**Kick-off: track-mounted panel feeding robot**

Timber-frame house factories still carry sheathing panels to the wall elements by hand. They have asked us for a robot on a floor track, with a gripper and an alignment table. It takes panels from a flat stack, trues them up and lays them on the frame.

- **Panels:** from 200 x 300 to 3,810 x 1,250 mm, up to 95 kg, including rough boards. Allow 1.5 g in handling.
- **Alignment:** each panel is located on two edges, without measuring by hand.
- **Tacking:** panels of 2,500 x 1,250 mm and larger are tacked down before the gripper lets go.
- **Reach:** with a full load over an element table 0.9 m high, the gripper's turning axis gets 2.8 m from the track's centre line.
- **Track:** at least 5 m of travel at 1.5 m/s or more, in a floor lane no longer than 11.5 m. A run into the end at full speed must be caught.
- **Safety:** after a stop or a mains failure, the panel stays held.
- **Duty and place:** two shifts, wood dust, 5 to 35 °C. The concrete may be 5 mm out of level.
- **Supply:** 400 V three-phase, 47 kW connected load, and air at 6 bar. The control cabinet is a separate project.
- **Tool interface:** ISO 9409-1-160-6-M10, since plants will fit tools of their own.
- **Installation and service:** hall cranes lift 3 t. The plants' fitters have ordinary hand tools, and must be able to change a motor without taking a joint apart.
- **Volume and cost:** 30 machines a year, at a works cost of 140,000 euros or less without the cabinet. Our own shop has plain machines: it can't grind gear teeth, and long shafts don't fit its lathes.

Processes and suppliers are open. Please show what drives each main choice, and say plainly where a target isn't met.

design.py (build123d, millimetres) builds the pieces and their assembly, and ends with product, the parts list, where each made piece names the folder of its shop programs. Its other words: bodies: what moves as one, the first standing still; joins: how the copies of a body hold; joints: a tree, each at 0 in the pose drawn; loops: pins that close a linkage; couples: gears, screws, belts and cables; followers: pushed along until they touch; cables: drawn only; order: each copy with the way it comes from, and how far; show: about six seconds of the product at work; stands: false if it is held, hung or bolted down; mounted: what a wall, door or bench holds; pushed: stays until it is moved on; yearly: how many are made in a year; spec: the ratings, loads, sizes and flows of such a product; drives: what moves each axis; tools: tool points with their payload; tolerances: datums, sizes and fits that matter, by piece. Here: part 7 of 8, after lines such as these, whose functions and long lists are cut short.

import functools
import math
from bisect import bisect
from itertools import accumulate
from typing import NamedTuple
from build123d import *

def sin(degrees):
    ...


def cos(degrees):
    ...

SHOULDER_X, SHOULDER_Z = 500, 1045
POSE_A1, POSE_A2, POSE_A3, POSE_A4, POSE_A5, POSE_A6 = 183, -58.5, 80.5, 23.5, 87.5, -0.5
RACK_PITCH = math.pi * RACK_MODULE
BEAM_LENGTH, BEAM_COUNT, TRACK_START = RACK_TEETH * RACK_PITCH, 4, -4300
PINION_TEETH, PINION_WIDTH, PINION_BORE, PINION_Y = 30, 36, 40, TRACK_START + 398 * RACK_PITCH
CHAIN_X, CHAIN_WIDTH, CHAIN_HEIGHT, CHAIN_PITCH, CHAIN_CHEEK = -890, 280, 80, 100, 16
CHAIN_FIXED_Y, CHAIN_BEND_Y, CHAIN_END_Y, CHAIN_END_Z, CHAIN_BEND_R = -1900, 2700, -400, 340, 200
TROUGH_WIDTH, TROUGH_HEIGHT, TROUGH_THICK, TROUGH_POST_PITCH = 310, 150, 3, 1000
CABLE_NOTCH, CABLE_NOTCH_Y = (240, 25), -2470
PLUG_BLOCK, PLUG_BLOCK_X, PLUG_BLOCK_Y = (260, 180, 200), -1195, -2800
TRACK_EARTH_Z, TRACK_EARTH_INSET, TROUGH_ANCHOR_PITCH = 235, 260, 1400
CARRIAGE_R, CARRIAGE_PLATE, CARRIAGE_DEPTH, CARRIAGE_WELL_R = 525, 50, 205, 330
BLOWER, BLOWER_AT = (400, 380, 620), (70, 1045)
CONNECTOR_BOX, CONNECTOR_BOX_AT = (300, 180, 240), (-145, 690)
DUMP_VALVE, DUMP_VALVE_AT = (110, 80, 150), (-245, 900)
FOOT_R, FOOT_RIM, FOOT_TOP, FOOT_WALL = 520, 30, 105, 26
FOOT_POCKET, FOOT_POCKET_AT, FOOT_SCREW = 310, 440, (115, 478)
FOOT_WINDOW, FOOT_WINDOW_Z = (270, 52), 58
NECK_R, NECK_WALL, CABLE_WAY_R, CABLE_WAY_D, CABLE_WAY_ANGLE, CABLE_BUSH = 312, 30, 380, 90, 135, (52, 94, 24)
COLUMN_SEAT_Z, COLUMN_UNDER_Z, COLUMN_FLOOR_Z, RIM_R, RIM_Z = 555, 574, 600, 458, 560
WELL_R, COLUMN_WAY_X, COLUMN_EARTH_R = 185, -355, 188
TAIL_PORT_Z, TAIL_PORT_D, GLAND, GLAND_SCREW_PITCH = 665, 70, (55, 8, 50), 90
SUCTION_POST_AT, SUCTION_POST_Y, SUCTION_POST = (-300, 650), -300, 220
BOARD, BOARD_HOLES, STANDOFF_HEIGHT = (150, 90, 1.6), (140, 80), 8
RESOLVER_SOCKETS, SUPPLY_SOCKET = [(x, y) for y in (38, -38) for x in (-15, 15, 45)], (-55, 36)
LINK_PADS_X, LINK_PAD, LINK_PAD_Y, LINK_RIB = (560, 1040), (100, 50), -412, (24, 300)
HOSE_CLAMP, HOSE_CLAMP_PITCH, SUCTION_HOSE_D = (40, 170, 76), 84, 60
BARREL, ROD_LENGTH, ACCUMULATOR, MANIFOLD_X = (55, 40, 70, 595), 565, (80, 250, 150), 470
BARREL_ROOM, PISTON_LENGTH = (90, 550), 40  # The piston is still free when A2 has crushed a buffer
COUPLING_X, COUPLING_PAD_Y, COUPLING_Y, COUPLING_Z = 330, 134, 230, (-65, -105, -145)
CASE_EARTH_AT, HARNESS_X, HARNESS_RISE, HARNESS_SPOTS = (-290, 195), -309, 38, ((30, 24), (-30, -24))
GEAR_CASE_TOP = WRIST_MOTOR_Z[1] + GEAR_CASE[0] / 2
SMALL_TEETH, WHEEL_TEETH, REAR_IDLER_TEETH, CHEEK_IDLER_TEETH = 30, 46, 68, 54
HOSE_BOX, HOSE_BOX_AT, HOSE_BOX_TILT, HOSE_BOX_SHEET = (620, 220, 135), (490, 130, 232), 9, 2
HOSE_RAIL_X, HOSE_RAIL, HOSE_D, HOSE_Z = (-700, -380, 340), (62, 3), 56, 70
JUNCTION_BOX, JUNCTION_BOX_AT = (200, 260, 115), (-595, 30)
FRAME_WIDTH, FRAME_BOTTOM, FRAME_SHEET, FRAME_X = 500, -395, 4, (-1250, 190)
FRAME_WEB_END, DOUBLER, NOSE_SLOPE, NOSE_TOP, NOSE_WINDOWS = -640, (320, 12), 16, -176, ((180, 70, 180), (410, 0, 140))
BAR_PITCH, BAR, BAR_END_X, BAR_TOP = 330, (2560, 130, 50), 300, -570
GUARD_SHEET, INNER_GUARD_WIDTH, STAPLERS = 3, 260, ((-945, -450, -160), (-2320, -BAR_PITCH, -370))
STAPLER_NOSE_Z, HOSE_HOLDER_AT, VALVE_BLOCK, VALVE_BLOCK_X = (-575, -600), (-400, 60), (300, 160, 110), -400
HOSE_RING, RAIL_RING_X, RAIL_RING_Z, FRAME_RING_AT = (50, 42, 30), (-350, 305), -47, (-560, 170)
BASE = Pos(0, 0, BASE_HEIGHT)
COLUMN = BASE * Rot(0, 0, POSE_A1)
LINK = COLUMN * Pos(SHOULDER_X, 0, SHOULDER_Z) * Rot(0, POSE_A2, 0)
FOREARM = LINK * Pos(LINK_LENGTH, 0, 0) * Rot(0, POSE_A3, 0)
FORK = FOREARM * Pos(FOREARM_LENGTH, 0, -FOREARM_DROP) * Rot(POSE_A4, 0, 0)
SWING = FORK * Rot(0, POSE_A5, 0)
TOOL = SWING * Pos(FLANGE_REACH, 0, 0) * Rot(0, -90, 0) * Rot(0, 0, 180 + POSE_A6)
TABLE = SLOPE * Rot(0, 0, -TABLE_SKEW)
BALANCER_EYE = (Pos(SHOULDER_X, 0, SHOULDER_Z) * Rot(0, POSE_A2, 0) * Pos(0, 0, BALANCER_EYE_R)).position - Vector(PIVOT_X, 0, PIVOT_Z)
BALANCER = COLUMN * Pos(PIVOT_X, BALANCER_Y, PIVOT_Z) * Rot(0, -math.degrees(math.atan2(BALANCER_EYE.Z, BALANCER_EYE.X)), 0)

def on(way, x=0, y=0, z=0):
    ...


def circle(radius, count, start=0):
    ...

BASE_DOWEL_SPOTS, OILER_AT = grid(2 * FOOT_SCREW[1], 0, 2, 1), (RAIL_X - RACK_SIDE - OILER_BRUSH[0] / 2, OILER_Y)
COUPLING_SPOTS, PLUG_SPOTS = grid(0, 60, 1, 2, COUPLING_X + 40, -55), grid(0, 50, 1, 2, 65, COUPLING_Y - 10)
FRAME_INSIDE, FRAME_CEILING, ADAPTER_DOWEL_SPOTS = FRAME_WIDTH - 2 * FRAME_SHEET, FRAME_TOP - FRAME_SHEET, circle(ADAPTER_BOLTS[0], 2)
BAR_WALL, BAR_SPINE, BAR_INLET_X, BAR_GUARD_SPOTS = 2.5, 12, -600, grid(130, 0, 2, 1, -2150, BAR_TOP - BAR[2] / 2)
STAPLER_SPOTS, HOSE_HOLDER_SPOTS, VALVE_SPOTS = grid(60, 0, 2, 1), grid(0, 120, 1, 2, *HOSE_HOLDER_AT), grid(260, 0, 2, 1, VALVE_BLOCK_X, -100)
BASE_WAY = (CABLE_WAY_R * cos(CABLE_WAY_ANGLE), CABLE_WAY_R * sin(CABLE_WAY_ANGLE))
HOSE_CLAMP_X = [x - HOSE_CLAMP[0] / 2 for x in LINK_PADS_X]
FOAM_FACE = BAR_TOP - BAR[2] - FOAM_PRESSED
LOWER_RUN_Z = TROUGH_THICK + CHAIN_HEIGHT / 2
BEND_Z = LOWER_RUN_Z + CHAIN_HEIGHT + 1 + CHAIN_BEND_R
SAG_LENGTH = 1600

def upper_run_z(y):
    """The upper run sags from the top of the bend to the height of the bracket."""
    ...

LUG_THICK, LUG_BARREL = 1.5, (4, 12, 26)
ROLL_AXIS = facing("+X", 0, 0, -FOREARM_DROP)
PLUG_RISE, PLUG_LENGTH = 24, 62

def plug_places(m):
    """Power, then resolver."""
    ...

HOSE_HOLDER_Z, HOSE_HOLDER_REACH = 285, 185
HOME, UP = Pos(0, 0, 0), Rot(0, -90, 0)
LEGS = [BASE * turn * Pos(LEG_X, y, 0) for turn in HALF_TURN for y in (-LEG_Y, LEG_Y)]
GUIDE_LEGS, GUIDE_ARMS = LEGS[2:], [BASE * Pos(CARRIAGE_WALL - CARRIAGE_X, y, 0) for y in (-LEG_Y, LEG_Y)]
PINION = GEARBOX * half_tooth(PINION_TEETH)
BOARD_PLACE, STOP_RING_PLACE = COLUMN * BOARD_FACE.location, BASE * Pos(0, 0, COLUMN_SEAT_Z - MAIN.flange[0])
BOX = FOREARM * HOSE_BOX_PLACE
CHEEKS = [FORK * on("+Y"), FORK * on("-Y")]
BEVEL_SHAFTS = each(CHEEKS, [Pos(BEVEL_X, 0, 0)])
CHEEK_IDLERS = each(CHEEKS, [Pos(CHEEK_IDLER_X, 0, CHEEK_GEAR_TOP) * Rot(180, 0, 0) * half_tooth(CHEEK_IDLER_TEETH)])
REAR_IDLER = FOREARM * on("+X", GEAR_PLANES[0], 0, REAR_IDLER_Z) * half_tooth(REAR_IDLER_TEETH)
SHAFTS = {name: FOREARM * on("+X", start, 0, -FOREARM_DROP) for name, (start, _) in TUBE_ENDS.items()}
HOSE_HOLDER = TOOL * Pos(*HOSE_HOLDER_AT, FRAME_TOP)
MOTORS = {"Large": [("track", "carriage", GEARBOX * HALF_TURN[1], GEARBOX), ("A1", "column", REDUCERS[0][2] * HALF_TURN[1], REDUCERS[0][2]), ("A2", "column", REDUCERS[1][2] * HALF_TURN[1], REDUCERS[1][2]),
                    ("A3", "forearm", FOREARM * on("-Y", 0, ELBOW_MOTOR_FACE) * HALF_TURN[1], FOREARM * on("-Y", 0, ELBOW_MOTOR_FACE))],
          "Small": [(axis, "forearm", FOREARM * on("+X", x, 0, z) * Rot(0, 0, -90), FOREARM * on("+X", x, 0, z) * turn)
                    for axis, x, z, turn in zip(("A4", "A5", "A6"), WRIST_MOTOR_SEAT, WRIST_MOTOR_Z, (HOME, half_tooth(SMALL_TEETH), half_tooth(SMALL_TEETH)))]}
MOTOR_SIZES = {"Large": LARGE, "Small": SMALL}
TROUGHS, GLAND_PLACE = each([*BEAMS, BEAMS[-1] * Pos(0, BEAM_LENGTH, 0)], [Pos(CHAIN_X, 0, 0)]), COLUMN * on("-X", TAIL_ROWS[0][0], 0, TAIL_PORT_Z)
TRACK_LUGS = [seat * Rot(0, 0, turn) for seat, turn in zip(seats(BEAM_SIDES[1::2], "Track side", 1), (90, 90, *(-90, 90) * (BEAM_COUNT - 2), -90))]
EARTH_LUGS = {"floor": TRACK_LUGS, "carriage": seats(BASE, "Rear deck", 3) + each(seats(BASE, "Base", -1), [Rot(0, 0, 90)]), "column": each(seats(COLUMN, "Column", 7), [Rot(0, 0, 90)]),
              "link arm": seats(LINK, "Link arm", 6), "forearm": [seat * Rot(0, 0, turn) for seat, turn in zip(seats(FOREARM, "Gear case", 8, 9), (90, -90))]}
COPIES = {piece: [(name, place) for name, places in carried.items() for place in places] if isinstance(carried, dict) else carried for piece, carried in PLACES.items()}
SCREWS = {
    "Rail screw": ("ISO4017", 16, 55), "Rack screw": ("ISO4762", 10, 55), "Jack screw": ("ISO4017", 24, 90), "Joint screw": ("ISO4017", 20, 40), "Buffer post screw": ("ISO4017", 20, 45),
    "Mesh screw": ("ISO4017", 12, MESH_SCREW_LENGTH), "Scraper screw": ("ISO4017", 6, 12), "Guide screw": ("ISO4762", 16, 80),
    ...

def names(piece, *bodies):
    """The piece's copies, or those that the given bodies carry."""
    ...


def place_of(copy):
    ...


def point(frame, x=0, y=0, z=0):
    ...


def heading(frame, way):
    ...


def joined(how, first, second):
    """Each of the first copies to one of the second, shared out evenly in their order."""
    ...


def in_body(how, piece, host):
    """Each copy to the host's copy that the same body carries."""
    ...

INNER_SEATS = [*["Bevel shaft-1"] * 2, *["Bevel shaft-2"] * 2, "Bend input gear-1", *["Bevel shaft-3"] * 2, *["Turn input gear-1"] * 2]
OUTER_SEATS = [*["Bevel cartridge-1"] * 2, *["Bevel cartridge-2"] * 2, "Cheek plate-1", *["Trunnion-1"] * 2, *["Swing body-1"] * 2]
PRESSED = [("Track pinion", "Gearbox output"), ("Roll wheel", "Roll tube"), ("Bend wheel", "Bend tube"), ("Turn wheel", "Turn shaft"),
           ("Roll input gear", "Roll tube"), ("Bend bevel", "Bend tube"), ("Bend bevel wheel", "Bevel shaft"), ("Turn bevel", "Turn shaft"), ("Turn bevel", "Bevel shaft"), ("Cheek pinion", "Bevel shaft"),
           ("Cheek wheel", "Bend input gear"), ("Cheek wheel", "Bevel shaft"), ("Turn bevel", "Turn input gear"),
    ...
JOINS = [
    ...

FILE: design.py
    ["Front striker-1", "Carriage web-2", "weld"], *joined("press", "Base dowel", "Carriage plate"), *joined("press", "Base diamond pin", "Carriage plate"),
    *joined("weld", "Carriage beam", "Carriage plate"), *joined("weld", "Carriage web", "Carriage plate"), *joined("weld", "Carriage web", "Carriage beam"), ["Carriage rib-1", "Carriage web-2", "weld"],
    *[join for pair in PRESSED for join in in_body("press", *pair)], *joined("press", "Small bearing inner", INNER_SEATS), *joined("press", "Small bearing outer", OUTER_SEATS),
    *joined("press", "Leg dowel", "Carriage leg"), *joined("press", "Guide dowel", "Guide arm"), *joined("weld", "Bracket rib", "Chain bracket"), *joined("clamp", "Hose protector", "Hose holder"),
    *[join for piece in ("Frame doubler", "Rear cross tube", "Front cross tube", "Frame floor", "Frame nose", "Bulkhead", "Rear bulkhead", "Inner brace") for join in joined("weld", piece, "Gripper frame")],
    *joined("weld", ["Bulkhead-2", "Rear bulkhead-1"], "Frame doubler"), *joined("weld", "Bulkhead", "Frame floor"), *joined("weld", "Frame nose", ["Bulkhead-1"]), *joined("weld", "Inner brace", "Inner roof"),
    *joined("weld", ["Frame floor-1", "Frame nose-1"], "Front cross tube"), *joined("weld", ["Frame floor-1", "Rear bulkhead-1", *names("Tube cap")], "Rear cross tube"), *joined("press", "Adapter dowel", "Gripper adapter"),
    *joined("press", "Adapter diamond pin", "Gripper adapter"),
    *joined("glue", names("Slide strip")[:-1], ["Table sheet-1"]), *joined("glue", names("Slide strip")[-1:], "Table fence"), *joined("glue", "Stop strip", "Table stop"),
    ["Inner guard-2", "Gripper frame-1", "weld"], *joined("weld", "Inner guard", "Inner roof"), *joined("weld", "Outer guard", "Outer roof"),
    *[[web, guard, "weld"] for side in ("Inner", "Outer") for web in names(f"{side} web") for guard in names(f"{side} guard")],
    *joined("press", "Idler bearing inner", names("Rear idler pin") + names("Cheek idler pin")), *joined("weld", "Stop finger", "Stop ring"),
    *joined("snap", "Idler circlip", names("Rear idler") + names("Cheek idler")), *joined("snap", "Bend circlip", "Roll reducer case"),
    *joined("glue", "Bar cap", names("Suction bar") * 2), *joined("glue", "Foam pad", "Suction bar"),
    *[[cross, rail, "weld"] for cross in names("Table diagonal") + names("Table rung") for rail in names("Table rail")],
    *[[sheet, rail, "weld"] for sheet in names("Table sheet") for rail in names("Table rail")], *joined("weld", "Table fence", ["Table sheet-1"]), *joined("weld", "Table stop", ["Table sheet-2"]),
    *joined("weld", "Table foot", names("Table post") + names("Table stub")), *joined("weld", "Post plate", "Table post"), *joined("weld", "Table post", "Table beam"), *joined("weld", "Table gusset", ["Table post-2"]),
    *joined("weld", "Table saddle", "Post plate"), *joined("weld", "Table saddle", ["Table diagonal-2"]), *joined("weld", "Table stub", ["Table diagonal-3"]),
]


# ---- Joints and drives
def hinge(name, fixed, moving, frame, way="+Z", limits=None, drawn=0):
    return {"name": name, "type": "hinge", "on": fixed, "moves": moving, "at": point(frame), "axis": heading(frame, way), **({"range": [end - drawn for end in limits]} if limits else {})}


def spindle(body, fixed, frame):
    return hinge(body, fixed, body, frame)


TRAVEL, BALANCER_STROKE = (-3450, 2430), (BARREL_ROOM[0] + ROD_LENGTH, BARREL_ROOM[1] + ROD_LENGTH - PISTON_LENGTH)
ROTORS = {axis: (body, rotor) for size in MOTORS for axis, body, _, rotor in MOTORS[size]}
# Every range is the controller's; buffers lie beyond those of the track and A1 to A3. The hoses follow A4 and A6 for half a turn each way, and this cell's limits are set to that; the ranges are the bare arm's
JOINTS = [
    {"name": "track", "type": "slide", "on": "floor", "moves": "carriage", "at": point(BASE), "axis": [0, 1, 0], "range": list(TRAVEL)},
    hinge("A1", "carriage", "column", COLUMN, "+Z", (-185, 185), POSE_A1 - 180), hinge("A2", "column", "link arm", LINK, "+Y", (-130, 20), POSE_A2),
    hinge("A3", "link arm", "forearm", FOREARM, "+Y", (-100, 144), POSE_A3), hinge("A4", "forearm", "fork", FORK, "+X", (-350, 350), POSE_A4),
    hinge("A5", "fork", "swing body", SWING, "+Y", (-120, 120), POSE_A5), hinge("A6", "swing body", "gripper", TOOL, "+Z", (-350, 350), POSE_A6),
    *[spindle(f"{axis} rotor", body, rotor) for axis, (body, rotor) in ROTORS.items()], spindle("pinion", "carriage", PINION),
    spindle("rear idler", "forearm", REAR_IDLER), *[spindle(shaft.lower(), "forearm", frame) for shaft, frame in SHAFTS.items()],
    *[spindle(f"{axis} {part}", "fork", frames[k]) for k, axis in enumerate(("A5", "A6")) for part, frames in (("bevel shaft", BEVEL_SHAFTS), ("idler", CHEEK_IDLERS))],
    spindle("A5 input", "fork", CHEEKS[0]), spindle("cross shaft", "fork", CHEEKS[1]), spindle("A6 input", "swing body", SWING * on("+X")),
    hinge("stop ring", "carriage", "stop ring", STOP_RING_PLACE, "+Z", (-23, 23)), hinge("balancer", "column", "balancer", BALANCER, "+Y"),
    {"name": "balancer rod", "type": "slide", "on": "balancer", "moves": "balancer rod", "at": point(BALANCER, BALANCER_EYE.length), "axis": heading(BALANCER, "+X"),
     "range": [round(end - BALANCER_EYE.length, 1) for end in BALANCER_STROKE]},
]


def couple(follows, drive, ratio, follower, driver, bought=False):
    return {"follows": follows, "drive": drive, "ratio": ratio, "between": [follower, driver], **({"unit": True} if bought else {})}


RATIOS = {"track": 10, "A1": 220, "A2": 250, "A3": 260, "A4": 161, "A5": 121, "A6": 121}
# Turning A4 also turns the trains of A5 and A6, and turning A5 that of A6; the controller adds these shares to the motors' angles, and the couples leave them out
COUPLES = [
    couple("pinion", "track", 360 / (PINION_TEETH * RACK_PITCH), "Track pinion-1", "Rack-3"), couple("track rotor", "pinion", RATIOS["track"], "Gearbox sun-1", "Gearbox output-1", True),
    couple("A1 rotor", "A1", -RATIOS["A1"], "Main input gear-1", names("Main reducer case", "carriage")[0], True),
    couple("A2 rotor", "A2", -RATIOS["A2"], "Main input gear-2", names("Main reducer case", "link arm")[0], True),
    couple("A3 rotor", "A3", -RATIOS["A3"], "Elbow input gear-1", "Elbow reducer case-1", True),
    couple("roll tube", "A4", RATIOS["A4"], "Roll input gear-1", "Roll reducer case-1", True),
    couple("rear idler", "roll tube", -WHEEL_TEETH / REAR_IDLER_TEETH, "Rear idler-1", "Roll wheel-1"), couple("A4 rotor", "rear idler", -REAR_IDLER_TEETH / SMALL_TEETH, "Motor pinion-1", "Rear idler-1"),
    couple("A5 input", "A5", RATIOS["A5"], "Bend input gear-1", "Hand reducer case-1", True),
    couple("A5 idler", "A5 input", WHEEL_TEETH / CHEEK_IDLER_TEETH, "Cheek idler-1", "Cheek wheel-1"), couple("A5 bevel shaft", "A5 idler", CHEEK_IDLER_TEETH / SMALL_TEETH, "Cheek pinion-1", "Cheek idler-1"),
    couple("bend tube", "A5 bevel shaft", 1, "Bend bevel-1", "Bend bevel wheel-1", True), couple("A5 rotor", "bend tube", -WHEEL_TEETH / SMALL_TEETH, "Motor pinion-2", "Bend wheel-1"),
    couple("A6 input", "A6", -RATIOS["A6"], "Turn input gear-1", "Hand reducer carrier-2", True), couple("cross shaft", "A6 input", -1, "Turn bevel-3", "Turn bevel-4", True),
    couple("A6 idler", "cross shaft", WHEEL_TEETH / CHEEK_IDLER_TEETH, "Cheek idler-2", "Cheek wheel-2"), couple("A6 bevel shaft", "A6 idler", CHEEK_IDLER_TEETH / SMALL_TEETH, "Cheek pinion-2", "Cheek idler-2"),
    couple("turn shaft", "A6 bevel shaft", 1, "Turn bevel-1", "Turn bevel-2", True), couple("A6 rotor", "turn shaft", -1, "Motor pinion-3", "Turn wheel-1"),
]


def drive(axis, rated, peak, speed, coupled=None):
    size = "Small" if axis in ("A4", "A5", "A6") else "Large"
    number = [name for name, *_ in MOTORS[size]].index(axis) + 1
    return {"joint": axis, "by": [f"{size} motor stator-{number}", f"{size} motor rotor-{number}"], "rated": rated, "peak": peak, "speed": speed, "brake": True, **({"with": coupled} if coupled else {})}


# Ratings are the motor's torque times the ratio, less the gearing's losses, or the reducer's own if that is less.
# A2's motor holds only what the counterbalance leaves of the arm's weight: 7,800 Nm at most, from folded and empty to stretched with the largest panel.
DRIVES = [drive("track", 5500, 12000, 1890), drive("A1", 6900, 18000, 100), drive("A2", 7850, 22500, 90), drive("A3", 8150, 20000, 90),
          drive("A4", 2350, 6300, 120), drive("A5", 2000, 5000, 110, "A4"), drive("A6", 1650, 4400, 160, "A5")]


# ---- Cables and hoses
# Supply: the cabinet gives each motor 400 V three-phase from its own drive, 92 A peak for the four large and 32 A for the three small ones,
#   24 V 8 A for the brakes from its brake outputs, 24 V 4 A for board and gripper, and 400 V 8 A for the blower; it holds the fuse or breaker of each.
#   One supply module feeds all drives, and is limited to 40 kW from the mains, so that the whole machine stays within 47 kW.
#   Its two-channel stop, which the cell's fence also trips, closes the brakes, cuts the drives, and drops the dump valve, which vents the staplers and their slides.
#   The blower runs on and the vacuum valves stay as they are, so a panel stays held; if the mains fail, the blower's non-return valve holds the vacuum while the arm stops.
#   After that, open cells let in air and a panel of 2,500 x 1,250 mm or less drops, so a battery must keep the blower running until the panel is taken down; it is still missing here.
# Cabinet and fence are left out
# Orange cables run from the plug block through the chain to the connector box, and a black one to the blower. From the box each motor has its own:
#   4 x 4 mm2 for a large one, 4 x 1.5 mm2 for a small one, each with a brake pair. The track's resolver is wired through the box to the cabinet.
# The arm's six resolvers have their cables to the converter board, and the green data cable takes the board's 24 V and its RS-485 link to the plug block.
# The green field bus cable feeds the junction box and the valve terminal with its vacuum switches. 6 bar air for the staplers comes by the grey line to the connector box,
#   by a black one to the couplings and by the blue one to the valves; the tan hose brings the blower's suction.
# Each motor is earthed by its cable; track, carriage, base, column, link arm and forearm have 10 mm2 earth wires with lugs of their own.
def via(body, frame, *spots):
    """Points in a frame; a fourth item names the way that the cable points there."""
    return [(body, Vector(point(frame, *spot[:3])), Vector(heading(frame, spot[3])) if len(spot) > 3 else None) for spot in spots]


def laid_out(route):
    """The route with a direction at every point."""
    ats = [at for _, at, _ in route]
    steps = [(b - a).normalized() for a, b in zip(ats, ats[1:])]
    return [(body, at, way or (before + after).normalized()) for (body, at, way), before, after in zip(route, steps[:1] + steps, steps + steps[-1:])]


def beside(route, radius, angle):
    """A strand of the bundle that follows the route."""
    out, side = [], Vector(0.3, 0.5, 0.8)
    for body, at, way in laid_out(route):
        side = (side - way * side.dot(way)).normalized()
        out.append((body, at + (side * cos(angle) + way.cross(side) * sin(angle)) * radius, way))
    return out


def backward(route):
    return [(body, at, way and -way) for body, at, way in route[::-1]]


def cable(d, finish, *routes):
    return {"d": d, "finish": finish, "through": [[body, [round(v, 1) for v in at], [round(v, 3) + 0 for v in way]] for body, at, way in laid_out(sum(routes, []))]}


def plug(axis, k):
    """The end of a motor's power (0) or resolver (1) cable."""
    size, body, case = next((size, body, case) for size in MOTORS for name, body, case, _ in MOTORS[size] if name == axis)
    return via(body, case * plug_places(MOTOR_SIZES[size])[k], (PLUG_RISE, 0, PLUG_LENGTH, "-Z"))


def in_chain(x):
    lane = Pos(CHAIN_X + x, 0, 0)
    return (via("floor", HOME, (PLUG_BLOCK_X + 1.2 * x, PLUG_BLOCK_Y + PLUG_BLOCK[1] / 2, LOWER_RUN_Z + 10, "+Y"), (CHAIN_X - TROUGH_WIDTH / 2, CABLE_NOTCH_Y - 0.8 * x, LOWER_RUN_Z + 1))
            + via("floor", lane, (0, CABLE_NOTCH_Y + 280, LOWER_RUN_Z, "+Y"), (0, CHAIN_FIXED_Y, LOWER_RUN_Z, "+Y"), (0, CHAIN_BEND_Y + TRAVEL[0] - 400, LOWER_RUN_Z, "+Y"))
            + via("carriage", lane, (0, CHAIN_BEND_Y - 350, LOWER_RUN_Z, "+Y"), (0, CHAIN_BEND_Y, BEND_Z - CHAIN_BEND_R, "+Y"), (0, CHAIN_BEND_Y + CHAIN_BEND_R, BEND_Z, "+Z"),
                  *[(0, y, upper_run_z(y), "-Y") for y in (CHAIN_BEND_Y, CHAIN_BEND_Y - SAG_LENGTH, CHAIN_END_Y)]))


def off_chain(x):
    """The loop from the chain's end up and back over the carriage's side."""
    return in_chain(x) + via("carriage", BASE, (CHAIN_X + 25 + 0.75 * x, -510, -325 - 0.1 * x), (-770 + 0.2 * x, -560, -230 - 0.3 * x), (-690 + 0.3 * x, -530, -110), (-675 + 0.3 * x, -420, 10),
                             (-600 + 0.25 * x, -200, 30), (-575 + 0.25 * x, 50, 0, "+Y"), (-575 + 0.25 * x, 420, 0, "+Y"))


BOX_WALL_X, BOX_WALL_Y = CONNECTOR_BOX_AT[0] - CONNECTOR_BOX[0] / 2, CONNECTOR_BOX_AT[1] - CONNECTOR_BOX[1] / 2
# Inside the drum the cables run round one way low down, turn up, and run back high up; the turn travels half as far as the column does.
DRUM_LANE = [*[("carriage", angle, 200, "+Y") for angle in (146, 180, 218, 255)], ("carriage", 273, 322, "+Z"), *[("column", angle, 445, "-Y") for angle in range(255, 0, -39)]]
DRUM_LOOP = (via("carriage", BASE, (BASE_WAY[0] + 12, BOX_WALL_Y, FOOT_WINDOW_Z, "-Y"), (BASE_WAY[0], BASE_WAY[1] + 170, FOOT_WINDOW_Z, "-Y"), (BASE_WAY[0], BASE_WAY[1] + 64, FOOT_WINDOW_Z, "-Y"), (*BASE_WAY, FOOT_WINDOW_Z + 64, "+Z"))
             + [spot for body, angle, z, way in DRUM_LANE for spot in via(body, BASE * Rot(0, 0, angle), (CABLE_WAY_R, 0, z, way))]
             + via("column", COLUMN, (COLUMN_WAY_X, 0, RIM_Z, "+Z"), (COLUMN_WAY_X, 0, COLUMN_FLOOR_Z, "+Z")))
TAIL_PORT = via("column", COLUMN, (-422, 0, TAIL_PORT_Z, "-X"))
CLAMPED_Y, HARNESS_Z = LINK_PAD_Y - HOSE_CLAMP[2] / 2, GEAR_CASE_TOP + HARNESS_RISE
ELBOW_LOOP = via("forearm", FOREARM, (-50, -590, 0), (-250, -590, 220), (-335, -330, 345))
HARNESS = (via("column", GLAND_PLACE, (0, 0, 6, "+Z"), (0, 0, GLAND[2], "+Z"))
           + via("column", COLUMN, (-605, -15, 715), (-640, -50, 845), (-570, -130, 975), (-420, -380, 1015), (-200, -625, 985), (150, -660, 975), (SHOULDER_X - 40, -615, SHOULDER_Z - 30))
           + via("link arm", LINK, (270, -520, 30), *[(x, CLAMPED_Y, HOSE_CLAMP_PITCH / 2, "+X") for x in HOSE_CLAMP_X])
           + ELBOW_LOOP + via("forearm", FOREARM, (HARNESS_X, -60, HARNESS_Z, "+Y"), (HARNESS_X, 50, HARNESS_Z, "+Y")))
TO_BOARD = via("column", COLUMN, (-345, 10, 700), (-340, 10, 760))
A2_RUN = via("column", COLUMN, (-280, 80, 665), (-120, 170, 665), (120, 170, 680), (300, 70, 830), (360, 40, 960))
BOX_HOSE = via("forearm", BOX, *[(side * (HOSE_BOX[0] / 2 + 60), 0, HOSE_Z, "+X") for side in (-1, 1)])
WRIST_HOSE = (via("forearm", FOREARM, (1010, 65, 185), (1140, -70, 165), (1300, -265, 60)) + via("gripper", TOOL, (-55, 335, 250), (-135, 95, 145))
              + via("gripper", HOSE_HOLDER, *[(x, 0, HOSE_HOLDER_Z, "-X") for x in (HOSE_HOLDER_REACH + 5, HOSE_HOLDER_REACH - 20)]))


def from_socket(k=None):
    """From the board's k-th resolver socket, or its supply terminal, down through its middle and the column's wall."""
    (x, y), lane = (SUPPLY_SOCKET, (0, 0)) if k is None else (RESOLVER_SOCKETS[k], circle(8, 6, 30)[(2, 1, 0, 3, 4, 5)[k]])
    top = STANDOFF_HEIGHT + BOARD[2] + 7
    return via("column", BOARD_PLACE, (x, y, top, "+Z"), ((x + lane[0]) / 2, (y + lane[1]) / 2, top + 19), (*lane, top - 4, "-Z"), (*lane, -60, "-Z"))


def to_valves(angle, x):
    """From under the rail round a loop that gives the hose's stroke, into the hose's rear end, and inside it and its holder to the valve terminal."""
    loop = via("forearm", BOX, (-215 + x, 0, -95), (-235 + x, -200, -108), (-275 + x, -345 + x, -30), (-395 - x, -310 + x, 65), (-450 - x, -100, HOSE_Z + x))
    return (loop + beside(BOX_HOSE + WRIST_HOSE, 13, angle) + via("gripper", HOSE_HOLDER, (x, 0, HOSE_HOLDER_Z - 55, "-Z"), (x, 0, -20, "-Z"))
            + via("gripper", TOOL, (HOSE_HOLDER_AT[0] + x, VALVE_SPOTS[0][1] + VALVE_BLOCK[1] / 2, -225, "-Y")))


def in_ring(piece, k, way="+X"):
    body, place = COPIES[piece][k]
    return via(body, place, (0, 0, SUCTION_POST if piece == "Suction post" else HOSE_RING[0], way))


def to_bar(row):
    """From the valve terminal down through the floor's hatch."""
    x, start, end = VALVE_BLOCK_X - 100, VALVE_SPOTS[0][1] + 45 * row, row * BAR_PITCH
    return via("gripper", TOOL, (x, start, FRAME_CEILING - VALVE_BLOCK[2], "-Z"), (x, start, FRAME_BOTTOM + 35, "-Z"), ((x + BAR_INLET_X) / 2, (start + end) / 2, FRAME_BOTTOM - 55), (BAR_INLET_X, end, BAR_TOP + 34, "-Z"))


def fan(axis, k):
    """From the harness's end, down the near side of the gear case to a plug."""
    (_, at, _), = plug(axis, k)
    x, y, z = (FOREARM.inverse() * Pos(at)).position
    if axis == "A3":
        return via("forearm", FOREARM, (-300, 140 + 12 * k, 290), (-235, 170 + 12 * k, 140), (x - 25, y - 75, z + 25)) + plug(axis, k)
    lane = -310 - 12 * (2 * "456".index(axis[1]) + k) / 2
    return via("forearm", FOREARM, (lane, 125, 305), *[(lane, 128 + 8 * k, z + 70)] * (axis != "A4"), (x + 50, y + 28, z + 10)) + plug(axis, k)


def to_forearm(k):
    return beside(TAIL_PORT + HARNESS, 16, 36 * k)


def to_lug(body, k=0):
    r, _, end = LUG_BARREL
    return via(body, EARTH_LUGS[body][k], (end, 0, r + 0.5, "-X"))


def near_side(*spots):
    return via("forearm", FOREARM, *spots)


ORANGE, GREEN, TAN, BLACK_RUBBER, BLUE_HOSE, EARTH = "#e8641b plastic", "#2f9e44 plastic", "#b98552 plastic", "black rubber", "#1b5fd0 plastic", "#9db82a plastic"
FOREARM_AXES, HARNESS_END = ("A3", "A4", "A5", "A6"), near_side((-315, 110, 325))
CABLES = [
    cable(26, ORANGE, off_chain(-75), via("carriage", BASE, (-520, 600, 20), (BOX_WALL_X, 690, 50, "+X"))),
    cable(12, GREEN, off_chain(-30), via("carriage", BASE, (-510, 590, 60), (BOX_WALL_X, 650, 110, "+X"))),
    cable(14, "#8f969b plastic", off_chain(0), via("carriage", BASE, (-500, 720, 70), (DUMP_VALVE_AT[0] - DUMP_VALVE[0] / 2, DUMP_VALVE_AT[1], 60, "+X"))),
    *[cable(d, finish, via("carriage", BASE, *[(DUMP_VALVE_AT[0] + x, y, 40, "-Y") for y in (DUMP_VALVE_AT[1] - DUMP_VALVE[1] / 2, BOX_WALL_Y + CONNECTOR_BOX[1])])) for d, finish, x in ((14, "#8f969b plastic", -20), (6, BLACK_RUBBER, 25))],
    cable(18, ORANGE, off_chain(40), via("carriage", BASE, (-500, 640, 10), (BOX_WALL_X, 745, 40, "+X"))),
    cable(14, BLACK_RUBBER, via("carriage", BASE, (BOX_WALL_X + CONNECTOR_BOX[0], 675, 100, "+X")), plug("track", 0)),
    cable(14, BLACK_RUBBER, off_chain(80), via("carriage", BASE, (-500, 850, 20), (BLOWER_AT[0] - BLOWER[0] / 2, BLOWER_AT[1], 80, "+X"))),
    cable(8, BLACK_RUBBER, via("carriage", BASE, (BOX_WALL_X + CONNECTOR_BOX[0], 725, 185, "+X")), plug("track", 1)),
    cable(14, BLACK_RUBBER, beside(DRUM_LOOP, 18, 0), via("column", COLUMN, (-285, -15, 660), (-180, -25, 632, "+X")), plug("A1", 0)),
    cable(14, BLACK_RUBBER, beside(DRUM_LOOP, 18, 45), A2_RUN, plug("A2", 0)),
    *[cable(12, BLACK_RUBBER, beside(DRUM_LOOP, 18, 90 + 45 * k), to_forearm(k), fan(axis, 0)) for k, axis in enumerate(FOREARM_AXES)],
    cable(8, GREEN, beside(DRUM_LOOP, 0, 0), TO_BOARD, backward(from_socket())),
    cable(6, BLACK_RUBBER, from_socket(0), via("column", COLUMN, (-290, 15, 785), (-190, 20, 725), (-135, 22, 720)), plug("A1", 1)),
    cable(6, BLACK_RUBBER, from_socket(1), via("column", COLUMN, (-290, 60, 775), (-120, 160, 725), (120, 160, 735), (290, 85, 850), (355, 100, 990)), plug("A2", 1)),
    *[cable(6, BLACK_RUBBER, from_socket(2 + k), backward(TO_BOARD), to_forearm(4 + k), fan(axis, 1)) for k, axis in enumerate(FOREARM_AXES)],
    cable(HOSE_D, BLACK_RUBBER, HARNESS),
    cable(8, GREEN, beside(DRUM_LOOP, 18, 270), to_forearm(8), HARNESS_END, via("forearm", BOX, (-770, 60, 30), (JUNCTION_BOX_AT[0] - JUNCTION_BOX[0] / 2, 70, 40, "+X"))),
    cable(14, BLACK_RUBBER, beside(DRUM_LOOP, 18, 315), to_forearm(9), HARNESS_END, near_side((-150, 135, 250), (120, 125, 190), (400, 130, 135), (520, 175, 30), (490, COUPLING_Y, -115), (COUPLING_X + 60, COUPLING_Y, COUPLING_Z[2], "-X"))),
    cable(14, BLUE_HOSE, near_side((COUPLING_X - 60, COUPLING_Y, COUPLING_Z[2], "-X"), (175, COUPLING_Y, -95), (160, 225, 10), (215, 215, 115)), to_valves(0, -10)),
    cable(9, GREEN, via("forearm", BOX, (JUNCTION_BOX_AT[0] + JUNCTION_BOX[0] / 2, -80, 30, "+X"), (-435, -116, 5), (-392, -117, -55), (-345, -95, -88), (-250, -40, -80), (-100, 60, -78)), near_side((480, 235, 110), (510, 240, 0), (465, 232, -85), (COUPLING_X + 60, COUPLING_Y, COUPLING_Z[1], "-X"))),
    cable(9, GREEN, near_side((COUPLING_X - 60, COUPLING_Y, COUPLING_Z[1], "-X"), (215, COUPLING_Y, -55), (225, 228, 25), (290, 222, 65), (COUPLING_X, COUPLING_Y - 10, PLUG_SPOTS[0][0], "+X"))),
    cable(12, BLACK_RUBBER, near_side((COUPLING_X + 129, COUPLING_Y - 10, PLUG_SPOTS[0][0], "+X"), (560, 215, 20), (680, 200, 40), (790, 170, 60), (845, 150, 105)),
          via("forearm", BOX, (HOSE_RAIL_X[2] - 40, 0, -30, "-X"), (0, 40, -35, "-X"), (-140, 50, -70)),
          to_valves(180, 12)),
    cable(HOSE_D, BLACK_RUBBER, BOX_HOSE, WRIST_HOSE),
    cable(SUCTION_HOSE_D, TAN, via("carriage", BASE, (BLOWER_AT[0] + BLOWER[0] / 2, BLOWER_AT[1], 150, "+X"), (470, 960, 165), (555, 740, 205), (470, 520, 245), (280, 455, 265), (60, 515, 270), (-200, 500, 270),
                                   (-440, 330, 270), (-535, 215, 400), (-470, 380, 525), (-330, 590, 540), (-80, 720, 530), (250, 800, 520)),
          via("column", COLUMN, (-580, -740, 560), (-570, -560, 625)), in_ring("Suction post", 0), via("column", COLUMN, (-110, -650, 720), (100, -740, 890), (SHOULDER_X - 80, -690, SHOULDER_Z)),
          via("link arm", LINK, (270, -590, -30), *[(x, CLAMPED_Y, -HOSE_CLAMP_PITCH / 2, "+X") for x in HOSE_CLAMP_X]),
          near_side((40, -620, 60), (-120, -630, 270), (-190, -370, 370), (-80, -110, 330)), in_ring("Hose ring", 0), in_ring("Hose ring", 1), near_side((1010, -125, 100), (1240, -320, -90)),
          via("gripper", TOOL, (-140, 420, 150), (-380, 230, -50)), in_ring("Hose ring", 2, "-X"),
          via("gripper", TOOL, (-740, 135, -135), (-835, 40, -245), (-770, -80, -275), (FRAME_WEB_END, -100, -235), (VALVE_BLOCK_X - VALVE_BLOCK[0] / 2, VALVE_SPOTS[0][1], -215, "+X"))),
    *[cable(26, BLUE_HOSE, to_bar(row)) for row in (-1, 0, 1)],
    cable(8, BLUE_HOSE, via("gripper", TOOL, (VALVE_BLOCK_X - 40, -150, -259, "-Z"), (-470, -165, -400), (-560, -215, -490), (-760, -390, -480), (STAPLERS[0][0] + 46, STAPLERS[0][1], -480, "-X"))),
    cable(8, BLUE_HOSE, via("gripper", TOOL, (VALVE_BLOCK_X - 70, -150, -259, "-Z"), (-530, -115, -400), (-700, -170, -480), (-1000, -250, -545), (-1400, -250, -560, "-X"), (-1900, -320, -555), (STAPLERS[1][0] + 46, STAPLERS[1][1], -500, "-X"))),
    cable(6, EARTH, via("floor", HOME, (PLUG_BLOCK_X + 110, PLUG_BLOCK_Y + PLUG_BLOCK[1] / 2, 30, "+Y"), *[(CHAIN_X + side * TROUGH_WIDTH / 2, CABLE_NOTCH_Y - 110, 31, "+X") for side in (-1, 1)], (-520, -2750, 30), (-440, -3200, 120), (-350, -3700, TRACK_EARTH_Z - 5)), to_lug("floor")),
    *[cable(6, EARTH, backward(to_lug("floor", k)), to_lug("floor", k + 1)) for k in range(1, len(TRACK_LUGS), 2)],
    cable(6, EARTH, via("carriage", BASE, (BOX_WALL_X + 40, BOX_WALL_Y + CONNECTOR_BOX[1], 10, "+Y")), to_lug("carriage", 0)),
    cable(6, EARTH, via("carriage", BASE, (-20, BOX_WALL_Y, 40, "-Y")), to_lug("carriage", 1)),
    cable(6, EARTH, beside(DRUM_LOOP, 7.5, 20), via("column", COLUMN, (-280, 55, 690), (-120, 150, 695), (120, 150, 710), (275, 40, 840)), to_lug("column")),
    cable(6, EARTH, beside(DRUM_LOOP, 7.5, 200), TAIL_PORT, HARNESS, near_side((-292, 112, 300)), to_lug("forearm", 1)),
    cable(6, EARTH, backward(to_lug("link arm")), near_side((-30, -520, -10), (-225, -555, 200), (-305, -310, 305), (-290, -150, 290)), to_lug("forearm", 0)),
]


# ---- Order of assembly
def put(copies, way="+Z", travel=None):
    """Steps that bring the copies in from that side of their own frames; those that come the same way go together. Screws need only their length."""
    copies = names(copies) if isinstance(copies, str) else copies
    piece, steps = copies[0].rsplit("-", 1)[0], {}
    for copy in copies:
        steps.setdefault(tuple(heading(place_of(copy), way)), []).append(copy)
    return [{"put": batch, "from": list(side), "travel": travel or SCREWS[piece][2] + 2} for side, batch in steps.items()]


def singly(copies, way, travel):
    return [step for copy in (names(copies) if isinstance(copies, str) else copies) for step in put([copy], way, travel)]


def bring(copies, frame, way, travel):
    return [{"put": copies, "from": heading(frame, way), "travel": travel}]


def by_path(copies, frame, *moves):
    return [{"put": copies, "path": [[round(v * travel, 3) for v in heading(frame, way)] for way, travel in moves]}]


def from_beside(piece, axis):
    """Screws behind a flange of the forearm: each is laid in from outside, then driven."""
    centre, steps = FOREARM * axis, []
    for copy in names(piece):
        x, y, _ = (centre.inverse() * place_of(copy)).position
        steps += [{"put": [copy], "path": [[round(v * (SCREWS[piece][2] + 2), 3) for v in heading(place_of(copy), "+Z")], [round(v, 3) for v in (centre * Pos(2 * x, 2 * y)).position - centre.position]]}]
    return steps


def group(name, first, steps, frame, way, travel):
    return [{"group": name, "steps": [{"put": first}, *steps]}, *bring([f"@{name}"], frame, way, travel)]


def share(piece, k, count):
    """The k-th of count equal lots of the piece's copies."""
    lot = len(COPIES[piece]) // count
    return names(piece)[k * lot:(k + 1) * lot]


def motor_parts(size, k):
    return [copy for part in ("case", "stator", "rotor", "brake", "resolver", "bearing", "plug") for copy in share(f"{size} motor {part}", k, len(MOTORS[size]))]


def motor_screws(size, k):
    return put(share(f"{size} motor screw", k, len(MOTORS[size])))


def reducer_parts(size, k=0):
    count = len(COPIES[f"{size} reducer case"])
    return [copy for part in ("case", "carrier", "disc", "crank", "bearing", "seal") for copy in share(f"{size} reducer {part}", k, count)]


def bearing(k, way, travel=130):
    return bring([f"Small bearing inner-{k}", f"Small bearing outer-{k}"], place_of(f"Small bearing inner-{k}"), way, travel)


def one(copy, way="+Z", travel=100):
    return put([copy], way, travel)


def large_motor(k, gear, frame, way, travel):
    """A motor takes its input gear along, so that it comes off with four screws."""
    return [*group(f"motor {k + 1}", motor_parts("Large", k), [*one(gear, "+Z", 80), *one(f"Input set screw-{k + 1}", "+Z", 12)], frame, way, travel), *motor_screws("Large", k)]


def tube_bearings(size):
    """Pressed into the honed bore from both ends, the inner ones on a long mandrel."""
    return [step for k, way, travel in ((2, "-Z", 620), (3, "+Z", 620), (1, "-Z", 60), (4, "+Z", 60)) for step in one(f"{size} needle bearing-{k}", way, travel)]


def earth(body):
    return [*put(names("Earth lug", body), travel=10), *put(names("Earth screw", body))]


def bevel_shaft(k, first, spacer, bevel):
    """The bearings go in from both ends, against the shoulder; the gears close the spacers on them."""
    return [*bearing(first, "-Z", 30), *bearing(first + 1, "+Z", 30), *one(f"Bevel shaft-{k + 1}", "+Z", 160), *one(spacer, "-Z", 60), *one(f"Gear spacer-{k + 1}", "+Z", 40),
            *put(share("Key", k, 4), "+X", 12), *one(bevel, "-Z", 60)]


def bevel_unit(k, spacer, bevel):
    """A cartridge with its shaft, bearings and gears."""
    steps = [*bevel_shaft(k, 1 + 2 * k, spacer, bevel), *one(f"Cheek pinion-{k + 1}")]
    return group(f"bevel unit {k + 1}", [f"Bevel cartridge-{k + 1}"], steps, CHEEKS[k], "+Z", 170)


def idler(name, k, frame, way):
    steps = [*bring([f"Idler bearing inner-{k}", f"Idler bearing outer-{k}"], place_of(name), "+Z", 40), *one(f"Idler circlip-{k}", "+Z", 20)]
    return group(name.lower(), [name], steps, frame, way, 60)

def suction_bar(k):
    steps = [{"put": [f"Suction bar-{k + 1}"]}, *put(names("Bar cap")[k::3], travel=20), *singly(share("Foam pad", k, 3), "-Z", 30), *one(f"Hose nipple-{k + 1}", "+Z", 20)]
    return [{"group": f"bar {k + 1}", "steps": steps}, *by_path([f"@bar {k + 1}"], TOOL, ("-Z", 8), ("-Y", 1100))]


def leg(k):
    side_rollers = put(share("Roller", GUIDE_LEGS.index(LEGS[k]), 2), travel=45) if LEGS[k] in GUIDE_LEGS else []
    steps = [*side_rollers, *put(share("Load roller", k, 4), travel=70), *put(share("Roller nut", k, 4), travel=40), *put(share("Rail scraper", k, 4), travel=20), *put(share("Scraper screw", k, 4))]
    return group(f"leg {k + 1}", [f"Carriage leg-{k + 1}"], steps, LEGS[k], "+X", 200)


def guide_arm(k, way):
    """It comes along the track from that end of the carriage, and then sideways on to the beam."""
    steps = [{"put": [f"Guide arm-{k + 1}"]}, *one(f"Guide dowel-{k + 1}", "+Z", 40), *put(share("Guide roller", k, 2), travel=45), *put(share("Guide nut", k, 2), travel=20)]
    return [{"group": f"guide arm {k + 1}", "steps": steps}, *by_path([f"@guide arm {k + 1}"], BASE, ("+X", 40), (way, 500))]


# The beams are levelled on their jack screws, and the rails shimmed to a straight edge; the guide rail is lined up along it too, flush at its joints. Each leg is reamed with its beam, and dowelled.
# The load rollers are set by their eccentrics. The guide rollers' eccentrics are turned until the guide rail is lightly pinched, with no play left, and locked by their nuts.
# The racks, with the free rail behind them, are then set parallel to the guide rail within 0.1 by a dial gauge on the carriage, and their screws tightened.
# The pinion's backlash is set at its tightest place by the mesh screw, which pushes the gearbox toward the rack within its screws' clearance.
TRACK_ORDER = [
    {"put": names("Floor plate")}, *put("Floor shoe", travel=30), *put("Jack foot", travel=60), *put("Floor anchor", travel=50), *put("Jack lock nut", travel=20),
    *[step for k in range(BEAM_COUNT) for step in group(f"beam {k + 1}", [f"Track deck-{k + 1}"], [*put(share("Track side", k, BEAM_COUNT), "-Z", 200), *put(share("Track end", k, BEAM_COUNT), "-Z", 200),
                                                                                                    *put(share("Jack gusset", k, BEAM_COUNT), "+X", 100)], HOME, "+Z", 400)],
    *put("Jack nut", "+Y", 60), *put("Jack screw"), *put("Joint screw"), *singly("Rail", "+Z", 60), *singly("End rail", "+Z", 60), *singly("Rack", "+Z", 60), *put("Rail screw"), *put("Rack screw"),
    *singly("Chain trough", "+Z", 200), *put("Trough anchor", travel=20), *put("Lower chain", travel=200), *put("Inner glide bar", travel=200), *put("Outer glide bar", travel=200),
    *put("Trough screw"), *put("Plug block", travel=200), *earth("floor"),
    *[step for k in range(2) for step in group(f"buffer post {k + 1}", [f"Buffer foot-{k + 1}"], [*one(f"Buffer post-{k + 1}", "+Z", 30), *put(share("Buffer gusset", k, 2), travel=240)], HOME, "+Z", 60)],
    *put("Buffer post screw"), *put("Track buffer", travel=40),
]
CARRIAGE_ORDER = [
    *group("carriage", ["Carriage plate-1"], [*put("Carriage beam", "-Z", 20), *put("Carriage web", "-Z", 170), *put("Carriage rib", "-Z", 170),
                                             *put("Keel", "-Z", 170), *put("Deck rib", "-Z", 170), *put("Front striker", "-Y", 40), *put("Rear striker", "+Y", 40), *put("Base dowel", travel=30),
                                             *put("Base diamond pin", travel=30), *put("Guard strap", "-X", 200), *put("Strap screw")], HOME, "+Z", 400),
    *put("Leg shim", "+X", 20), *[step for k in range(4) for step in leg(k)], *put("Leg screw", travel=220), *put("Leg dowel", travel=200),
    *guide_arm(0, "-Y"), *guide_arm(1, "+Y"), *put("Guide screw"),
    *put("Rear deck", travel=100), *put("Rear deck screw"),
    *group("track drive", ["Gearbox case-1", "Gearbox output-1"], put("Track pinion", travel=60), HOME, "+Z", 460), *put("Gearbox screw"), *put("Mesh nut", travel=20), *put("Mesh screw"), *put("Rack oiler", travel=380),
    *put("Upper chain", travel=600), *group("chain bracket", ["Chain bracket-1"], put("Bracket rib", "+Y", 120), HOME, "-X", 150), *put("Bracket screw"), *put("Chain screw"),
    *put("Guard board", travel=520), *put("Guard screw"), *put("Guard washer", travel=20), *put("Guard nut", travel=20),
]
ARM_ORDER = [
    *put("Base", travel=600), *put("Foot screw"), *earth("carriage"), *one("Cable bush-1", "+Z", 400), *bring(reducer_parts("Main", 0), HOME, "+Z", 150), *put(names("Main case screw", "carriage")),
    *put("Stop ring", travel=60), *put("Stop finger", travel=40), *put("Turn stop", travel=60), *put("Turn stop screw"), *put(names("Stop buffer", "carriage"), travel=14),
    *singly("Drum half", "+Y", 500), *put("Drum screw"), *large_motor(0, "Gearbox sun-1", HOME, "+Z", 140),
    *put("Blower", travel=700), *put("Connector box", travel=700), *put("Dump valve", travel=700), *put("Deck screw", travel=700),
    *group("column", ["Column-1"], one("Cable bush-2", "-Z", 50), HOME, "+Z", 100), *put(share("Main carrier screw", 0, 2)), *large_motor(1, "Main input gear-1", HOME, "+Z", 900),
    *put("Suction post", travel=25), *put("Hose gland", travel=40), *put("Hose gland screw"),
    *put("Standoff", travel=20), *put("Resolver board", travel=30), *put("Board screw"), *put("Board cover", travel=60), *put("Board cover screw"),
    *group("link arm", ["Link arm-1"], [*bring(reducer_parts("Main", 1), LINK, "+Y", 150), *put(names("Main case screw", "link arm")),
                                       *bring(reducer_parts("Elbow"), LINK, "+Y", 150), *put("Elbow case screw"), *put("Elbow stop", travel=40), *put("Elbow stop screw"),
                                       *put(names("Stop buffer", "link arm"), travel=14), *put("Shoulder buffer", travel=20)], LINK, "-Y", 500),
    *put(share("Main carrier screw", 1, 2)), *earth("column"), *large_motor(2, "Main input gear-2", COLUMN, "+Y", 650),
    *earth("link arm"), *put("Hose clamp", travel=30), *put("Hose clamp screw"),
    *bring(["Balancer barrel-1", "Balancer rod-1", *names("Accumulator")], COLUMN, "-Y", 200), *put("Balancer pin", travel=140), *put("Balancer screw"),
    *put("Forearm", "+Y", 350), *put("Elbow washer", travel=300), *put("Elbow carrier screw"), *put("Motor flange", travel=60), *put("Motor flange screw"), *large_motor(3, "Elbow input gear-1", FOREARM, "+Y", 500),
]
# The four gear rooms are filled with oil through their plugs, and their flanges and covers bedded in flange sealant; neither is drawn
# The wheels and bevels are warmed to 180 C and slid on against their spacers, so that no bearing takes a press's force; the ram plug lets a drift hold A6's last bevel home.
# The bend wheel goes on against a feeler of BEND_FLOAT, which is then drawn out.
WRIST_ORDER = [
    *group("wrist", ["Bend tube-1"], [
        *tube_bearings("Small"), *one("Turn shaft-1", "-Z", 1700),
        *group("roll tube", ["Roll tube-1"], [*tube_bearings("Large"), *one("Tube pin-2", "+Z", 12)], FOREARM, "+X", 1650),
        *bring(reducer_parts("Roll") + ["Roll input gear-1"], FOREARM, "+X", 200), *bring(["Bend bearing inner-1", "Bend bearing outer-1"], FOREARM, "+X", 100), *put("Bend circlip", travel=60),
        *put("Bevel shim", "-Z", 60), *one("Tube pin-4", "+Z", 12), *one("Bend bevel-1", "-Z", 60), *put("Front thrust bearing", "-Z", 40), *one("Shaft pin-2", "+Z", 20), *one("Turn bevel-1", "-Z", 40),
        *put("Fork", "+X", 200), *put("Roll case screw"),
        *group("extension", ["Arm extension-1"], [*put("Wrist housing", travel=40), *put("Housing screw")], FOREARM, "-X", 1550), *put("Roll carrier screw"),
        *group("steady", ["Steady plate-1"], put("Steady bearing", "-Z", 40), FOREARM, "-X", 950)], FOREARM, "+X", 950),
    *from_beside("Extension screw", ROLL_AXIS.location), *put("Roll seal", travel=140), *bring(["Roll bearing inner-1", "Roll bearing outer-1"], FOREARM, "-X", 120),
    *put("Roll spacer", "-Z", 100), *one("Tube pin-1", "+Z", 12), *put("Roll wheel", "-Z", 100),
    *put("Large thrust bearing", "-Z", 100), *one("Tube pin-3", "+Z", 12), *put("Bend wheel", "-Z", 100), *put("Small thrust bearing", "-Z", 100), *one("Shaft pin-1", "+Z", 20), *put("Turn wheel", "-Z", 100),
    *put("Rear idler pin", travel=50), *idler("Rear idler-1", 1, FOREARM, "-X"), *one("Idler screw-1", "+Z", 20),
    *put("Case dowel", travel=20), *put("Case diamond pin", travel=20), *put("Gear case", "-X", 120), *put("Long case screw"), *put("Short case screw"), *earth("forearm"), *put("Harness holder", travel=20), *put("Harness screw"),
    *[step for k in range(3) for step in (*group(f"wrist motor {k + 1}", motor_parts("Small", k), one(f"Motor key-{k + 1}", "+X", 12) + one(f"Motor pinion-{k + 1}") + one(f"Pinion set screw-{k + 1}", "+Z", 14), FOREARM, "-X", 120), *motor_screws("Small", k))],
    *bevel_unit(0, "Short spacer-1", "Bend bevel wheel-1"), *bevel_unit(1, "Long spacer-1", "Turn bevel-2"),
    *group("swing body", ["Swing body-1"], [
        *bearing(8, "+Z", 200), *put("Bearing spacer", travel=200), *bearing(9, "+Z", 200), *put("Bearing retainer", travel=200), *put("Retainer screw", travel=200),
        *bring(reducer_parts("Hand", 1) + ["Turn input gear-1"], SWING, "+X", 260), *put(share("Hand case screw", 1, 2)), *by_path(["Nose spacer-1"], SWING, ("-X", 62), ("-Y", 140)), *one("Key-8", "+X", 12),
        *by_path(["Turn bevel-4"], SWING, ("-X", 20), ("-Y", 140)), *put("Ram plug", travel=25),
        *bring(reducer_parts("Hand", 0), SWING, "+Y", 80), *put(share("Hand case screw", 0, 2)), *bring(["Swing bearing inner-1", "Swing bearing outer-1"], SWING, "-Y", 30)], FORK, "+X", 330),
    *put("Cheek plate", travel=50), *put("Bend carrier screw"),
    *group("trunnion", ["Trunnion-1"], bevel_shaft(2, 6, "Long spacer-2", "Turn bevel-3"), CHEEKS[1], "+Z", 140),
    *put("Cheek screw"), *one("Bend input gear-1", "-Z", 160), *bearing(5, "+Z", 50), *one("Gear spacer-4", "+Z", 40), *one("Key-7", "+X", 12), *put("Cheek wheel", travel=40), *put("Cheek idler pin", travel=40),
    *idler("Cheek idler-1", 2, CHEEKS[0], "+Z"), *idler("Cheek idler-2", 3, CHEEKS[1], "+Z"), *put(names("Idler screw", "fork"), travel=20),
    *put("Cheek cover", travel=60), *put("Cheek cover screw", travel=70), *put("Oil plug", travel=25),
    *group("tool flange", ["Tool flange-1"], put("Tool dowel", "-Z", 30), TOOL, "-Z", 30), *put("Tool flange screw"),
]
DRESS_ORDER = [
    *put("Rail post", travel=30), *group("hose rail", ["Hose rail-1"], [*put("Junction box", travel=30), *put("Junction screw"), *put(names("Hose ring", "forearm"), travel=20), *put(names("Hose ring nut", "forearm"), travel=20)],
                                           BOX, "+Z", 120), *put("Rail post screw"),
    *put("Box end", travel=30), *put("Box end screw"), *put("Box end nut", travel=14),
    *group("hose spring", ["Hose spring-1"], put("Hose collar", "-Z", 30), BOX, "+Z", 150), *put("Hose outlet", travel=40), *put("Outlet screw"),
    *put("Box rear cap", travel=170), *put("Box cover", travel=170), *put("Box front cap", travel=170), *put("Box screw"), *put("Box nut", travel=10),
    *group("coupling plate", ["Coupling plate-1"], [*put("Coupling", travel=70), *put("Coupling nut", travel=70), *put("Plug hood", travel=30), *put("Plug hood screw")], FOREARM, "+Y", 60), *put("Coupling plate screw"),
]
GRIPPER_ORDER = [
    *group("adapter", ["Gripper adapter-1"], [*put("Adapter dowel", travel=20), *put("Adapter diamond pin", travel=20)], TOOL, "-Z", 40), *put("Adapter screw"),
    *group("gripper frame", ["Gripper frame-1"], [
        *put("Frame doubler", "-Z", 260), *put("Bulkhead", "-Z", 260), *put("Rear bulkhead", "-Z", 260), *put("Rear cross tube", "-Z", 170), *put("Front cross tube", "-Z", 70), *put("Frame nose", travel=80),
        *put("Frame floor", "-Z", 30), *put("Tube cap", travel=20), *one("Inner guard-2", "-Y", 40), *put("Inner roof", travel=40),
        *bring(names("Inner web"), TOOL, "-Y", 280), *one("Inner guard-1", "-Y", 40), *put("Inner brace", "-Y", 280), *put(names("Hose ring", "gripper"), travel=20), *put(names("Hose ring nut", "gripper"), travel=20),
        *put("Hose holder", travel=30), *put("Hose holder screw"), *put("Hose holder nut", travel=260), *put("Valve block", travel=260), *put("Valve screw"),
        *put("Hose protector", travel=80), *put("Window cover", travel=20), *put("Window screw"),
        *[step for k, nut in enumerate(names("Window nut")) for step in by_path([nut], TOOL, ("+Y" if k < 4 else "-Y", 140), ("-Z", 230))],
        *put("Plunger holder", "-Z", 30), *put("Holder screw")], TOOL, "-Z", 100), *put("Frame screw", travel=300),
    *[step for k in range(12) for step in bring([f"Plunger sleeve-{k + 1}", f"Plunger rod-{k + 1}"], TOOL, "+Z", 180)], *put("Bar shoe", "-Z", 30),
    *[step for k in (2, 1, 0) for step in suction_bar(k)], *put("Shoe screw", travel=340),
    *group("outer guard", ["Outer guard-1"], [*put("Outer roof", travel=20), *put("Outer web", "-Z", 40), *one("Outer guard-2", "+Y", 40)], TOOL, "+Z", 80), *put("Outer guard screw"),
    *put("Inner stapler", "-Z", 300), *put("Outer stapler", "-X", 160), *put("Stapler screw"), *by_path(["Panel-1"], TOOL, ("-Z", 10), ("-Y", 1400)),
]
TABLE_ORDER = [
    *put("Table foot", travel=20), *put("Table anchor", travel=40), *put("Table post", "+X", 50), *put("Table stub", "+X", 50), *put("Table beam", travel=200), *put("Table gusset", "-Y", 100), *put("Post plate", travel=20),
    *put("Table saddle", "+X", 50),
    *group("table top", ["Table rail-1"], [*put("Table diagonal", travel=100), *put("Table rung", travel=100), *one("Table rail-2", "+Y"), *singly("Table sheet", "+Z", 30),
                                          *put("Table fence", travel=30), *put("Table stop", travel=30)], TABLE, "+Z", 100),
    *put("Slide strip", travel=10), *put("Stop strip", travel=10),
]

TOOL_POINT = point(TOOL, -600, 0, FOAM_FACE)  # Where the middle of the largest panel, 3,810 x 1,250 and 95 kg, is taken

# The holes of the base's two pins are set out closely, so that any arm goes on to any carriage.
BASE_PIN_ZONE = 0.2
TOLERANCES = {piece: {"general": "ISO 2768-mK", "datums": [[0, FOOT_SCREW[1], 0], *[[x, y, z] for x, y in BASE_DOWEL_SPOTS]],
                      "features": [{"at": [x, y, z], "size": "H7", "position": BASE_PIN_ZONE} for x, y in BASE_DOWEL_SPOTS]}
              for piece, z in (("Base", FOOT_RIM / 2), ("Carriage plate", -CARRIAGE_PLATE / 2))}
